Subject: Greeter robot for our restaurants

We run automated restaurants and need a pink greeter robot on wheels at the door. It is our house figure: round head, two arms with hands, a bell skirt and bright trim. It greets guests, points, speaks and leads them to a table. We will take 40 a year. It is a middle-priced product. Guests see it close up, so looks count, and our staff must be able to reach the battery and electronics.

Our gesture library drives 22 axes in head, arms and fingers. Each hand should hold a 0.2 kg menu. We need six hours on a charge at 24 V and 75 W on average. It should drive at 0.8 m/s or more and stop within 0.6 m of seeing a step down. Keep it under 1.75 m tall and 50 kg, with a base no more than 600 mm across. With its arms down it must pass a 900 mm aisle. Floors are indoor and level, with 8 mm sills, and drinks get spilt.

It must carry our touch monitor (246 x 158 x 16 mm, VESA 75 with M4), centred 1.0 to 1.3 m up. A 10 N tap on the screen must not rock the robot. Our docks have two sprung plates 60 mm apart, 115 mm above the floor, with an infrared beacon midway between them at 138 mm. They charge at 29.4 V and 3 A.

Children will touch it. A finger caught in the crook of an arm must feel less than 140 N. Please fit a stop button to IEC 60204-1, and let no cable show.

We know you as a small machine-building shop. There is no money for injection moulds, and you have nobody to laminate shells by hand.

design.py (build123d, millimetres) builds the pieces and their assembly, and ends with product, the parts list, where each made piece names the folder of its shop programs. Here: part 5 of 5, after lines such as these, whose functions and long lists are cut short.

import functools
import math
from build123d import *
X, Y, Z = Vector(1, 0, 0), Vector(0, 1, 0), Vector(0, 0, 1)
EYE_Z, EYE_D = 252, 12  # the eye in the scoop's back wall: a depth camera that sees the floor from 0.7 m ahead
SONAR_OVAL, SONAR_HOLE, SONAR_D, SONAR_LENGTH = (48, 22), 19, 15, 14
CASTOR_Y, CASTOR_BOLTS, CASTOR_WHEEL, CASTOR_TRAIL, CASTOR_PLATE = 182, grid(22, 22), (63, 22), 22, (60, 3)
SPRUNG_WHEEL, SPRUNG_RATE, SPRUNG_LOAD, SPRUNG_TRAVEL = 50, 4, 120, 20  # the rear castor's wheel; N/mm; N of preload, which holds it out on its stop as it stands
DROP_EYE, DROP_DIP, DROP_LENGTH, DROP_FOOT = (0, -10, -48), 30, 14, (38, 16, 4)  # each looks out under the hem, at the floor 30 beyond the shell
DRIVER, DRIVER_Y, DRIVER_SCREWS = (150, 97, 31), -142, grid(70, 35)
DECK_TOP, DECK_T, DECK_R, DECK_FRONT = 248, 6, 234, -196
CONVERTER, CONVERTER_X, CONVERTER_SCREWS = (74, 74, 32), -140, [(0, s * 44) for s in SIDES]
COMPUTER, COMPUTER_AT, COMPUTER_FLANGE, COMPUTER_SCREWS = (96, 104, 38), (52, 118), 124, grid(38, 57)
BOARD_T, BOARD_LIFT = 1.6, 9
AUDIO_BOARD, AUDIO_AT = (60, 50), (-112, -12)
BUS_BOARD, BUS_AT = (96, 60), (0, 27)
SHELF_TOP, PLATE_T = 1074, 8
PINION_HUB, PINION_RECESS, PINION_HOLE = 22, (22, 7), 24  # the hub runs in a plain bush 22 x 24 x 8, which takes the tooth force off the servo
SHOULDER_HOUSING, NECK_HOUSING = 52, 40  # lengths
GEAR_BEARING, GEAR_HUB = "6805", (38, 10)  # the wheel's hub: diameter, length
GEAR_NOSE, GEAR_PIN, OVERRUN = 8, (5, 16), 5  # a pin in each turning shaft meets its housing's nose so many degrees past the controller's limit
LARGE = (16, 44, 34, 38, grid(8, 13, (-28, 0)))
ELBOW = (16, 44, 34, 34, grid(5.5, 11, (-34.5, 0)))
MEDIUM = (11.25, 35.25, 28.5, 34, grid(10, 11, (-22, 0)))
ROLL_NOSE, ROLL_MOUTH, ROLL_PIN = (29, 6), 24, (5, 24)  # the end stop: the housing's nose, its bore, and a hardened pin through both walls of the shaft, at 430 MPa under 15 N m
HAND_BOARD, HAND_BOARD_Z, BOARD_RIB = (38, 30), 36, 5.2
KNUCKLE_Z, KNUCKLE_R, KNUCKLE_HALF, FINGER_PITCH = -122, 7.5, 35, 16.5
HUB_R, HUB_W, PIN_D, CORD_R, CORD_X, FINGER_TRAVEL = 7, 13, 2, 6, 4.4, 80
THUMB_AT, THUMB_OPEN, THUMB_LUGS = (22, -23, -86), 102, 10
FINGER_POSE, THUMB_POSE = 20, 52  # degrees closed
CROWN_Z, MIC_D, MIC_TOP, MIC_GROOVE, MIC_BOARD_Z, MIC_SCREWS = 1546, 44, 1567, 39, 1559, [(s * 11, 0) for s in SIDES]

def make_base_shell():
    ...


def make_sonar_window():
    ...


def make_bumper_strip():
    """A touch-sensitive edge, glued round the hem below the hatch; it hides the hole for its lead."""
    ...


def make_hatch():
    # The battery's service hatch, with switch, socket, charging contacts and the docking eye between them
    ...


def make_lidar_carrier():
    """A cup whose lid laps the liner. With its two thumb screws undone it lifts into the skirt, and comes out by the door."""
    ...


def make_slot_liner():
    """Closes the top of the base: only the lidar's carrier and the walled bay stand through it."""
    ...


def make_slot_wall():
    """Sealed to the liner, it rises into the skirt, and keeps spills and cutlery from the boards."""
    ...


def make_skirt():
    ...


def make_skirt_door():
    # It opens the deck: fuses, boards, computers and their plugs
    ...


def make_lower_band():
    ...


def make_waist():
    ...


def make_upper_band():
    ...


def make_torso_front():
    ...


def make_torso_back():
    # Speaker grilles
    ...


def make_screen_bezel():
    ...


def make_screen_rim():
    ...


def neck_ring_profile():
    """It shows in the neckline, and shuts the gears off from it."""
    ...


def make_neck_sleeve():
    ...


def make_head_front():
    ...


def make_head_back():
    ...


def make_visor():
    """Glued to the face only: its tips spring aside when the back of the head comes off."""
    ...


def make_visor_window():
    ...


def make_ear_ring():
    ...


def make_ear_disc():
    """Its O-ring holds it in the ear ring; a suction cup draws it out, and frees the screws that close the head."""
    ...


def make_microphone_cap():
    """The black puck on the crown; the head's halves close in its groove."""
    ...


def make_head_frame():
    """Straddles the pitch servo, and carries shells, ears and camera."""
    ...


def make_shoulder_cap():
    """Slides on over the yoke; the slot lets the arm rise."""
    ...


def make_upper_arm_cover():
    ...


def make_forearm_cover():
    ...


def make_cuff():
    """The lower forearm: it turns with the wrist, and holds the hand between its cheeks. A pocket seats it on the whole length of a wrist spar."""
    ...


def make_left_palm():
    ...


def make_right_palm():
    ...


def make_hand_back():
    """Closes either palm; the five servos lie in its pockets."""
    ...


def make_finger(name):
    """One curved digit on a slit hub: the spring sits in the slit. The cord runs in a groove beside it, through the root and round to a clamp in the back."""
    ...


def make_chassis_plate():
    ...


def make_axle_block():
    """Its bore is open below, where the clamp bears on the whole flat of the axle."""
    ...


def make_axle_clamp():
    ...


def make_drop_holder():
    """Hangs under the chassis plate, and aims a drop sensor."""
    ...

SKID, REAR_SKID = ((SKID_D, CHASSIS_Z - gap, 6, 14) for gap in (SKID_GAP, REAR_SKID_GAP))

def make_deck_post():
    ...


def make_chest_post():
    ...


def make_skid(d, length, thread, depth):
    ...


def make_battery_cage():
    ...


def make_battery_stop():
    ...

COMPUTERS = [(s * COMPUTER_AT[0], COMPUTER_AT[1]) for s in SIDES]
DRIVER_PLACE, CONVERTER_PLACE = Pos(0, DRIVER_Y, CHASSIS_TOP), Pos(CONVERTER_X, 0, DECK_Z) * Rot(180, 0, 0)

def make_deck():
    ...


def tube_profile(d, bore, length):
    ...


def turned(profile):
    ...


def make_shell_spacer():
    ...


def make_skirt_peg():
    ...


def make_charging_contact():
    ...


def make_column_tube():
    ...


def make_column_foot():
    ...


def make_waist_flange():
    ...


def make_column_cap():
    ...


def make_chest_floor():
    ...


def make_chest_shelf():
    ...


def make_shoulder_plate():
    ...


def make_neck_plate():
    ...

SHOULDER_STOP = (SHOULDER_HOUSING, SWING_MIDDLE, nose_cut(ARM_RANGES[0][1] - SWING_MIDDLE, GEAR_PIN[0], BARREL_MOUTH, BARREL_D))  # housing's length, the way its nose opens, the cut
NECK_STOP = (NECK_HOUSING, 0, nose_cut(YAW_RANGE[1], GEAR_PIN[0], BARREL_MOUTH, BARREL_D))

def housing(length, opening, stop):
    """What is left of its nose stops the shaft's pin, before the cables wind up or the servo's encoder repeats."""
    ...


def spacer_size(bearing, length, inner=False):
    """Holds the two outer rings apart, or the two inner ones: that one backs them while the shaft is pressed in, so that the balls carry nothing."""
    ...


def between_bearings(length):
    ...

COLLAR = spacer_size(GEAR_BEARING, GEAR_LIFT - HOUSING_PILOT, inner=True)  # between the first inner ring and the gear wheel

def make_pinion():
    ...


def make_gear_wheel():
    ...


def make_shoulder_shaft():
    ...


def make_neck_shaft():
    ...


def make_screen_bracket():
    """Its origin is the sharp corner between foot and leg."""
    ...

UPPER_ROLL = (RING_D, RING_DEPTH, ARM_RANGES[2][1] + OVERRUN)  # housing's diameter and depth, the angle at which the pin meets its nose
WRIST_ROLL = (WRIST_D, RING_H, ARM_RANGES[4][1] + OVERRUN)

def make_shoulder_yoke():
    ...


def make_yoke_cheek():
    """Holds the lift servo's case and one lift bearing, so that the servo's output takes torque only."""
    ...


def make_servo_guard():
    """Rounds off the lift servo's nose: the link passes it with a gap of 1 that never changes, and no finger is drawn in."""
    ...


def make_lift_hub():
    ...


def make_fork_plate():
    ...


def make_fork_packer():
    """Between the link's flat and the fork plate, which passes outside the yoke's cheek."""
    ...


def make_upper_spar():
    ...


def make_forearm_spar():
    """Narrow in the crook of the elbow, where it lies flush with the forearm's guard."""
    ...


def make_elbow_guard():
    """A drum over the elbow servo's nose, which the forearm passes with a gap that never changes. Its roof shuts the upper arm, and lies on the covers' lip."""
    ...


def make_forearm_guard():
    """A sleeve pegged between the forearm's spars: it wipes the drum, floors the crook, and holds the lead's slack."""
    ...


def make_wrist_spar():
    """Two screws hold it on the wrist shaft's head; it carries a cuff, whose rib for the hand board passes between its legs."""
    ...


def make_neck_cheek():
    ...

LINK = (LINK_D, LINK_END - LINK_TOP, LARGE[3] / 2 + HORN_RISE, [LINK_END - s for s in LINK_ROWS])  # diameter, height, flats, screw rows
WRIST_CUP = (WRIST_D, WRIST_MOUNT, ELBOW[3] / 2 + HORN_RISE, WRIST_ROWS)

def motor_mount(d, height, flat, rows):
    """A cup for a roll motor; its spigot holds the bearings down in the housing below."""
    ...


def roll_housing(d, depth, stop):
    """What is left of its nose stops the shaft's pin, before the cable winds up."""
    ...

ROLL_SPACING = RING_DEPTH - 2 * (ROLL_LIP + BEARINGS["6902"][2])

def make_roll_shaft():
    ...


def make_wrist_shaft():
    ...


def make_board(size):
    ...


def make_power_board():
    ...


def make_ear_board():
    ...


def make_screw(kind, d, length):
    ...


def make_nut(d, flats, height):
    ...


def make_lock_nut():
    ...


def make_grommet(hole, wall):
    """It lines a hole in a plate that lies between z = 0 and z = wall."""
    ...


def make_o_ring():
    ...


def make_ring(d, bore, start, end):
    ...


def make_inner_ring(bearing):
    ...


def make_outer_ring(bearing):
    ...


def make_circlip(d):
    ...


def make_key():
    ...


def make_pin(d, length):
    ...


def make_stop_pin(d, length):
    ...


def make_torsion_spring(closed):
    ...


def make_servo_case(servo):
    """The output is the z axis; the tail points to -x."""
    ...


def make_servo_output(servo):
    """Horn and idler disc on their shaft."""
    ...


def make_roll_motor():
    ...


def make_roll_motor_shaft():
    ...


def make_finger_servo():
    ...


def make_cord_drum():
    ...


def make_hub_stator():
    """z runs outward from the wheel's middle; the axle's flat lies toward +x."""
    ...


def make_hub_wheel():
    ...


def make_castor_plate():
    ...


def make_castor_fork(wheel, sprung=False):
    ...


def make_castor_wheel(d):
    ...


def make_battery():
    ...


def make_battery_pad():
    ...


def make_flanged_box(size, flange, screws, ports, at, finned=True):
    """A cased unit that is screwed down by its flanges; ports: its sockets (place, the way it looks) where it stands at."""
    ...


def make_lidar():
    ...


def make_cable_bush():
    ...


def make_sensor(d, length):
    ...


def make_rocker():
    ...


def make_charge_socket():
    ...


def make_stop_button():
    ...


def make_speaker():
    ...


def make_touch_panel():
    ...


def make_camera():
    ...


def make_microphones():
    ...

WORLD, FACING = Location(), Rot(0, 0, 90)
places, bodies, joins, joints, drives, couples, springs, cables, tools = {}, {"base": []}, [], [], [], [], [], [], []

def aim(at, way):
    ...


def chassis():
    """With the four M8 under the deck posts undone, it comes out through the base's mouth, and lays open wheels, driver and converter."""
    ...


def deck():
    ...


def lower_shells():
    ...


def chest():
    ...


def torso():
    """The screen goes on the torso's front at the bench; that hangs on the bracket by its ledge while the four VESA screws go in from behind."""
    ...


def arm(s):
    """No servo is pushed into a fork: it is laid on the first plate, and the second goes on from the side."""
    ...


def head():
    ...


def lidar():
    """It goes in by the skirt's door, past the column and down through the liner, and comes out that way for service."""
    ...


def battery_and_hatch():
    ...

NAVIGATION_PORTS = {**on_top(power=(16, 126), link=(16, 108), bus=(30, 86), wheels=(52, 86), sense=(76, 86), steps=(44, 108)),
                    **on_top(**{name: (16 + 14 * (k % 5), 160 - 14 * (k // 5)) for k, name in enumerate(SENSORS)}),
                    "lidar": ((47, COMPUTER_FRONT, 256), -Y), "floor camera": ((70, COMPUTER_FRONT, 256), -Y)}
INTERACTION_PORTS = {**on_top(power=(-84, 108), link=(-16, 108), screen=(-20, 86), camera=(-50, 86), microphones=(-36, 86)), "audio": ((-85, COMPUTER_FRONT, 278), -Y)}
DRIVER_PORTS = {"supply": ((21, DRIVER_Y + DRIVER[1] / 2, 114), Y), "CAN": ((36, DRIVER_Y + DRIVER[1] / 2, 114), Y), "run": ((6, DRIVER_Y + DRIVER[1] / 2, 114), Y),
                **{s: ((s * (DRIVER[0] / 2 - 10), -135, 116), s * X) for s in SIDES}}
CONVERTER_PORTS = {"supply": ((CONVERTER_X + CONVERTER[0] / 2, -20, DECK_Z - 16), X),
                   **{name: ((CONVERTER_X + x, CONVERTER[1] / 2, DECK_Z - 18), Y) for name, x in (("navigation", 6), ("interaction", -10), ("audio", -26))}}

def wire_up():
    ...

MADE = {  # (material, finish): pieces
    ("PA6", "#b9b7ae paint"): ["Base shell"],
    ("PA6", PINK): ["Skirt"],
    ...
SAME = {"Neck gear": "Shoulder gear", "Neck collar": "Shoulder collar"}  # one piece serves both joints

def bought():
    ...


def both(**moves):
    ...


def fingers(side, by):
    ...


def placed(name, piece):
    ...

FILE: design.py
if __name__ == "__main__":
    order = [*chassis(), *deck(), *lower_shells(), *chest(), *torso(), *arm(1), *arm(-1), *head(), *lidar(), *battery_and_hatch()]
    wire_up()
    assembly = Compound(children=[
        *placed("Chassis plate", make_chassis_plate()),  # Chassis plate
        *placed("Axle block", make_axle_block()),  # Axle block
        *placed("Axle clamp", make_axle_clamp()),  # Axle clamp
        *placed("Drop holder", make_drop_holder()),  # Drop holder
        *placed("Battery cage", make_battery_cage()),  # Battery cage
        *placed("Skid", make_skid(*SKID)),  # Skid
        *placed("Rear skid", make_skid(*REAR_SKID)),  # Rear skid
        *placed("Deck post", make_deck_post()),  # Deck post
        *placed("Battery stop", make_battery_stop()),  # Battery stop
        *placed("Deck", make_deck()),  # Deck
        *placed("Power board", make_power_board()),  # Power board
        *placed("Audio board", make_board(AUDIO_BOARD)),  # Audio board
        *placed("Column tube", make_column_tube()),  # Column tube
        *placed("Column foot", make_column_foot()),  # Column foot
        *placed("Waist flange", make_waist_flange()),  # Waist flange
        *placed("Column cap", make_column_cap()),  # Column cap
        *placed("Base shell", make_base_shell()),  # Base shell
        *placed("Skirt", make_skirt()),  # Skirt
        *placed("Sonar window", make_sonar_window()),  # Sonar window
        *placed("Shell spacer", make_shell_spacer()),  # Shell spacer
        *placed("Slot liner", make_slot_liner()),  # Slot liner
        *placed("Lidar carrier", make_lidar_carrier()),  # Lidar carrier
        *placed("Slot wall", make_slot_wall()),  # Slot wall
        *placed("Skirt peg", make_skirt_peg()),  # Skirt peg
        *placed("Lower band", make_lower_band()),  # Lower band
        *placed("Waist", make_waist()),  # Waist
        *placed("Upper band", make_upper_band()),  # Upper band
        *placed("Chest floor", make_chest_floor()),  # Chest floor
        *placed("Chest post", make_chest_post()),  # Chest post
        *placed("Chest shelf", make_chest_shelf()),  # Chest shelf
        *placed("Servo bus board", make_board(BUS_BOARD)),  # Servo bus board
        *placed("Shoulder housing", housing(*SHOULDER_STOP)),  # Shoulder housing
        *placed("Shoulder shaft", make_shoulder_shaft()),  # Shoulder shaft
        *placed("Pinion", make_pinion()),  # Pinion
        *placed("Shoulder gear", make_gear_wheel()),  # Shoulder gear
        *placed("Shoulder collar", turned(tube_profile(*COLLAR))),  # Shoulder collar
        *placed("Shoulder plate", make_shoulder_plate()),  # Shoulder plate

        *placed("Shoulder spacer", turned(tube_profile(*spacer_size(GEAR_BEARING, between_bearings(SHOULDER_HOUSING))))),  # Shoulder spacer
        *placed("Shoulder inner spacer", turned(tube_profile(*spacer_size(GEAR_BEARING, between_bearings(SHOULDER_HOUSING), inner=True)))),  # Shoulder inner spacer
        *placed("Screen bracket", make_screen_bracket()),  # Screen bracket
        *placed("Neck housing", housing(*NECK_STOP)),  # Neck housing
        *placed("Neck shaft", make_neck_shaft()),  # Neck shaft
        *placed("Neck gear", make_gear_wheel()),  # Neck gear
        *placed("Neck collar", turned(tube_profile(*COLLAR))),  # Neck collar
        *placed("Neck plate", make_neck_plate()),  # Neck plate
        *placed("Neck spacer", turned(tube_profile(*spacer_size(GEAR_BEARING, between_bearings(NECK_HOUSING))))),  # Neck spacer
        *placed("Neck inner spacer", turned(tube_profile(*spacer_size(GEAR_BEARING, between_bearings(NECK_HOUSING), inner=True)))),  # Neck inner spacer
        *placed("Screen bezel", make_screen_bezel()),  # Screen bezel
        *placed("Screen rim", make_screen_rim()),  # Screen rim
        *placed("Torso back", make_torso_back()),  # Torso back
        *placed("Torso front", make_torso_front()),  # Torso front
        *placed("Bright ring", roll_housing(*UPPER_ROLL)),  # Bright ring
        *placed("Roll spacer", turned(tube_profile(*spacer_size("6902", ROLL_SPACING)))),  # Roll spacer
        *placed("Roll inner spacer", turned(tube_profile(*spacer_size("6902", ROLL_SPACING, inner=True)))),  # Roll inner spacer
        *placed("Roll shaft", make_roll_shaft()),  # Roll shaft
        *placed("Shoulder link", motor_mount(*LINK)),  # Shoulder link
        *placed("Upper spar", make_upper_spar()),  # Upper spar
        *placed("Wrist housing", roll_housing(*WRIST_ROLL)),  # Wrist housing
        *placed("Wrist shaft", make_wrist_shaft()),  # Wrist shaft
        *placed("Wrist mount", motor_mount(*WRIST_CUP)),  # Wrist mount
        *placed("Forearm spar", make_forearm_spar()),  # Forearm spar
        *placed("Elbow guard", make_elbow_guard()),  # Elbow guard
        *placed("Forearm guard", make_forearm_guard()),  # Forearm guard
        *placed("Wrist spar", make_wrist_spar()),  # Wrist spar
        *placed("Cuff", make_cuff()),  # Cuff
        *placed("Hand board", make_board(HAND_BOARD)),  # Hand board
        *placed("Left palm", make_left_palm()),  # Left palm
        *placed("Hand back", make_hand_back()),  # Hand back
        *placed("Finger", make_finger("Finger")),  # Finger
        *placed("Middle finger", make_finger("Middle finger")),  # Middle finger
        *placed("Little finger", make_finger("Little finger")),  # Little finger
        *placed("Thumb", make_finger("Thumb")),  # Thumb
        *placed("Forearm cover", make_forearm_cover()),  # Forearm cover
        *placed("Upper arm cover", make_upper_arm_cover()),  # Upper arm cover
        *placed("Fork packer", make_fork_packer()),  # Fork packer
        *placed("Fork plate", make_fork_plate()),  # Fork plate
        *placed("Servo guard", make_servo_guard()),  # Servo guard
        *placed("Yoke cheek", make_yoke_cheek()),  # Yoke cheek
        *placed("Lift hub", make_lift_hub()),  # Lift hub
        *placed("Shoulder yoke", make_shoulder_yoke()),  # Shoulder yoke
        *placed("Shoulder cap", make_shoulder_cap()),  # Shoulder cap
        *placed("Right palm", make_right_palm()),  # Right palm
        *placed("Neck cheek", make_neck_cheek()),  # Neck cheek
        *placed("Neck sleeve", make_neck_sleeve()),  # Neck sleeve
        *placed("Neck ring", turned(neck_ring_profile())),  # Neck ring
        *placed("Head frame", make_head_frame()),  # Head frame
        *placed("Head front", make_head_front()),  # Head front
        *placed("Visor", make_visor()),  # Visor
        *placed("Visor window", make_visor_window()),  # Visor window
        *placed("Microphone cap", make_microphone_cap()),  # Microphone cap
        *placed("Head back", make_head_back()),  # Head back
        *placed("Ear ring", make_ear_ring()),  # Ear ring
        *placed("Ear disc", make_ear_disc()),  # Ear disc
        *placed("Ear light board", make_ear_board()),  # Ear light board
        *placed("Hatch", make_hatch()),  # Hatch
        *placed("Charging contact", make_charging_contact()),  # Charging contact
        *placed("Skirt door", make_skirt_door()),  # Skirt door
        *placed("Grommet 20x8", make_grommet(20, 8)),  # Grommet 20x8
        *placed("Hub motor axle", make_hub_stator()),  # Hub motor axle
        *placed("Hub motor wheel", make_hub_wheel()),  # Hub motor wheel
        *placed("Castor plate", make_castor_plate()),  # Castor plate
        *placed("Castor fork", make_castor_fork(CASTOR_WHEEL[0])),  # Castor fork
        *placed("Castor wheel", make_castor_wheel(CASTOR_WHEEL[0])),  # Castor wheel
        *placed("Sprung castor plate", make_castor_plate()),  # Sprung castor plate
        *placed("Sprung castor fork", make_castor_fork(SPRUNG_WHEEL, sprung=True)),  # Sprung castor fork
        *placed("Sprung castor wheel", make_castor_wheel(SPRUNG_WHEEL)),  # Sprung castor wheel
        *placed("Battery pad", make_battery_pad()),  # Battery pad
        *placed("Drop sensor", make_sensor(EYE_D, DROP_LENGTH)),  # Drop sensor
        *placed("Wheel driver", make_flanged_box((DRIVER[0] - 20, *DRIVER[1:]), DRIVER[:2], DRIVER_SCREWS, DRIVER_PORTS, DRIVER_PLACE)),  # Wheel driver
        *placed("Grommet 30x6", make_grommet(30, 6)),  # Grommet 30x6
        *placed("Navigation computer", make_flanged_box(COMPUTER, (COMPUTER[0], COMPUTER_FLANGE), COMPUTER_SCREWS, NAVIGATION_PORTS, Pos(*COMPUTERS[0], DECK_TOP), finned=False)),  # Navigation computer
        *placed("Logic converter", make_flanged_box(CONVERTER, (CONVERTER[0], 100), CONVERTER_SCREWS, CONVERTER_PORTS, CONVERTER_PLACE)),  # Logic converter
        *placed("Interaction computer", make_flanged_box(COMPUTER, (COMPUTER[0], COMPUTER_FLANGE), COMPUTER_SCREWS, INTERACTION_PORTS, Pos(*COMPUTERS[1], DECK_TOP), finned=False)),  # Interaction computer
        *placed("Lidar", make_lidar()),  # Lidar
        *placed("Board spacer", make_ring(6, 3.2, 0, BOARD_LIFT)),  # Board spacer
        *placed("Grommet 22x2", make_grommet(22, 2)),  # Grommet 22x2
        *placed("Lock nut M8", make_lock_nut()),  # Lock nut M8
        *placed("Ultrasonic sensor", make_sensor(SONAR_D, SONAR_LENGTH)),  # Ultrasonic sensor
        *placed("Bumper strip", make_bumper_strip()),  # Bumper strip
        *placed("Insert M4", make_ring(5, 4, -4, 0)),  # Insert M4
        *placed("Floor camera", make_sensor(EYE_D, 8)),  # Floor camera
        *placed("Step camera", make_sensor(EYE_D, 8)),  # Step camera
        *placed("Docking eye", make_sensor(EYE_D, 8)),  # Docking eye
        *placed("Grommet 30x8", make_grommet(30, 8)),  # Grommet 30x8
        *placed("Large servo", make_servo_case(LARGE)),  # Large servo
        *placed("Large servo horn", make_servo_output(LARGE)),  # Large servo horn
        *placed("Key", make_key()),  # Key
        *placed("Stop pin 5x16", make_stop_pin(*GEAR_PIN)),  # Stop pin 5x16
        *placed("Plain bush", turned(tube_profile(PINION_HOLE + 0.08, PINION_HUB, PLATE_T))),  # Plain bush
        *placed("Bearing 6705 outer", make_outer_ring("6705")),  # Bearing 6705 outer
        *placed("Bearing 6705 inner", make_inner_ring("6705")),  # Bearing 6705 inner
        *placed("Medium servo", make_servo_case(MEDIUM)),  # Medium servo
        *placed("Medium servo horn", make_servo_output(MEDIUM)),  # Medium servo horn
        *placed("Circlip 25", make_circlip(25)),  # Circlip 25
        *placed("Bearing 6805 outer", make_outer_ring("6805")),  # Bearing 6805 outer
        *placed("Bearing 6805 inner", make_inner_ring("6805")),  # Bearing 6805 inner
        *placed("Stop button", make_stop_button()),  # Stop button
        *placed("Stop button nut", make_nut(22, 27, 5)),  # Stop button nut
        *placed("Speaker", make_speaker()),  # Speaker
        *placed("Touch panel", make_touch_panel()),  # Touch panel
        *placed("Roll motor", make_roll_motor()),  # Roll motor
        *placed("Roll motor shaft", make_roll_motor_shaft()),  # Roll motor shaft
        *placed("Stop pin 5x24", make_stop_pin(*ROLL_PIN)),  # Stop pin 5x24
        *placed("Bearing 6902 outer", make_outer_ring("6902")),  # Bearing 6902 outer
        *placed("Bearing 6902 inner", make_inner_ring("6902")),  # Bearing 6902 inner
        *placed("Circlip 15", make_circlip(15)),  # Circlip 15
        *placed("Elbow servo", make_servo_case(ELBOW)),  # Elbow servo
        *placed("Elbow servo horn", make_servo_output(ELBOW)),  # Elbow servo horn
        *placed("Finger spring", make_torsion_spring(FINGER_POSE)),  # Finger spring
        *placed("Finger servo", make_finger_servo()),  # Finger servo
        *placed("Finger servo drum", make_cord_drum()),  # Finger servo drum
        *placed("Thumb spring", make_torsion_spring(THUMB_POSE)),  # Thumb spring
        *placed("Knuckle pin", make_pin(PIN_D, 2 * KNUCKLE_HALF)),  # Knuckle pin
        *placed("Thumb pin", make_pin(PIN_D, 2 * THUMB_LUGS)),  # Thumb pin
        *placed("Cable bush", make_cable_bush()),  # Cable bush
        *placed("Camera", make_camera()),  # Camera
        *placed("Microphone array", make_microphones()),  # Microphone array
        *placed("O-ring", make_o_ring()),  # O-ring
        *placed("Main switch", make_rocker()),  # Main switch
        *placed("Charge socket", make_charge_socket()),  # Charge socket
        *placed("Charge socket nut", make_nut(16, 19, 3)),  # Charge socket nut
        *placed("Washer M6", make_ring(12, 6.4, 0, 1.6)),  # Washer M6
        *placed("Nut M6", make_nut(6, 10, 5.2)),  # Nut M6
        *placed("Battery", make_battery()),  # Battery
        *placed("Button screw M3x5", make_screw("Button screw", 3, 5)),  # Button screw M3x5
        *placed("Button screw M4x12", make_screw("Button screw", 4, 12)),  # Button screw M4x12
        *placed("Button screw M4x8", make_screw("Button screw", 4, 8)),  # Button screw M4x8
        *placed("Cap screw M2.5x12", make_screw("Cap screw", 2.5, 12)),  # Cap screw M2.5x12
        *placed("Cap screw M2.5x16", make_screw("Cap screw", 2.5, 16)),  # Cap screw M2.5x16
        *placed("Cap screw M3x12", make_screw("Cap screw", 3, 12)),  # Cap screw M3x12
        *placed("Cap screw M3x16", make_screw("Cap screw", 3, 16)),  # Cap screw M3x16
        *placed("Cap screw M3x20", make_screw("Cap screw", 3, 20)),  # Cap screw M3x20
        *placed("Cap screw M4x10", make_screw("Cap screw", 4, 10)),  # Cap screw M4x10
        *placed("Cap screw M4x12", make_screw("Cap screw", 4, 12)),  # Cap screw M4x12
        *placed("Cap screw M4x14", make_screw("Cap screw", 4, 14)),  # Cap screw M4x14
        *placed("Cap screw M4x16", make_screw("Cap screw", 4, 16)),  # Cap screw M4x16
        *placed("Cap screw M4x20", make_screw("Cap screw", 4, 20)),  # Cap screw M4x20
        *placed("Cap screw M4x8", make_screw("Cap screw", 4, 8)),  # Cap screw M4x8
        *placed("Cap screw M5x16", make_screw("Cap screw", 5, 16)),  # Cap screw M5x16
        *placed("Cap screw M5x55", make_screw("Cap screw", 5, 55)),  # Cap screw M5x55
        *placed("Cap screw M6x10", make_screw("Cap screw", 6, 10)),  # Cap screw M6x10
        *placed("Cap screw M6x20", make_screw("Cap screw", 6, 20)),  # Cap screw M6x20
        *placed("Cap screw M8x14", make_screw("Cap screw", 8, 14)),  # Cap screw M8x14
        *placed("Cap screw M8x20", make_screw("Cap screw", 8, 20)),  # Cap screw M8x20
        *placed("Cap screw M8x25", make_screw("Cap screw", 8, 25)),  # Cap screw M8x25
        *placed("Sunk screw M2.5x10", make_screw("Sunk screw", 2.5, 10)),  # Sunk screw M2.5x10
        *placed("Sunk screw M2.5x6", make_screw("Sunk screw", 2.5, 6)),  # Sunk screw M2.5x6
        *placed("Sunk screw M2.5x8", make_screw("Sunk screw", 2.5, 8)),  # Sunk screw M2.5x8
        *placed("Sunk screw M3x10", make_screw("Sunk screw", 3, 10)),  # Sunk screw M3x10
        *placed("Sunk screw M3x8", make_screw("Sunk screw", 3, 8)),  # Sunk screw M3x8
        *placed("Tapping screw 2.2x6.5", make_screw("Tapping screw", 2.2, 6.5)),  # Tapping screw 2.2x6.5
        *placed("Tapping screw 2.2x9.5", make_screw("Tapping screw", 2.2, 9.5)),  # Tapping screw 2.2x9.5
        *placed("Tapping screw 2.9x16", make_screw("Tapping screw", 2.9, 16)),  # Tapping screw 2.9x16
        *placed("Tapping screw 2.9x9.5", make_screw("Tapping screw", 2.9, 9.5)),  # Tapping screw 2.9x9.5
        *placed("Thumb screw M5x10", make_screw("Thumb screw", 5, 10)),  # Thumb screw M5x10
        *placed("Thumb screw M5x30", make_screw("Thumb screw", 5, 30)),  # Thumb screw M5x30
    ])
    product = {
        "name": "Pink restaurant greeter robot",
        "yearly": 40,
        "pieces": {name: {"folder": SAME.get(name, name).lower().replace(" ", "_"), "material": material, "finish": finish} for (material, finish), names in MADE.items() for name in names} | bought(),
        "bodies": bodies, "joins": joins, "joints": joints, "couples": couples, "drives": drives, "springs": springs, "cables": cables, "tools": tools, "order": order,
        "rolls": {"along": aim(WORLD, -Y), "wheels": [["left wheel", "Hub motor wheel-1"], ["right wheel", "Hub motor wheel-2"],
                                                  ["front castor wheel", "Castor wheel-1"], ["rear castor wheel", "Sprung castor wheel-1"]]},
        "show": [
            {"move": {"roll": 300, "head yaw": -30}, "seconds": 1.2},
            {"move": {"right swing": 75, "right lift": 20, "right elbow": 75, "right roll": -50, **fingers("right", -FINGER_POSE)}, "seconds": 1.3},
            {"move": {"right roll": 5, "right wrist": 40}, "seconds": 0.6},
            {"move": {"right roll": -60, "right wrist": -30}, "seconds": 0.6},
            {"move": {"right swing": 25, "right lift": 0, "right elbow": 60, "right roll": 10, "head yaw": 0, "head pitch": 18, **fingers("right", 35)}, "seconds": 1.1},
            {"move": {"left swing": 35, "left lift": 40, "left elbow": 35, "left roll": -10, "left wrist": -80, "head yaw": 45, "head pitch": 0, **fingers("left", -FINGER_POSE)}, "seconds": 1.4},
            {"move": {**both(swing=0, lift=0, roll=0, elbow=0, wrist=0), **fingers("left", 0), **fingers("right", 0), "head yaw": 0}, "seconds": 1.3}],
        "spec": {"size": [None, None, MIC_TOP], "grams": 45000, "volts": 24, "watts": 75, "run_hours": 6},
    }
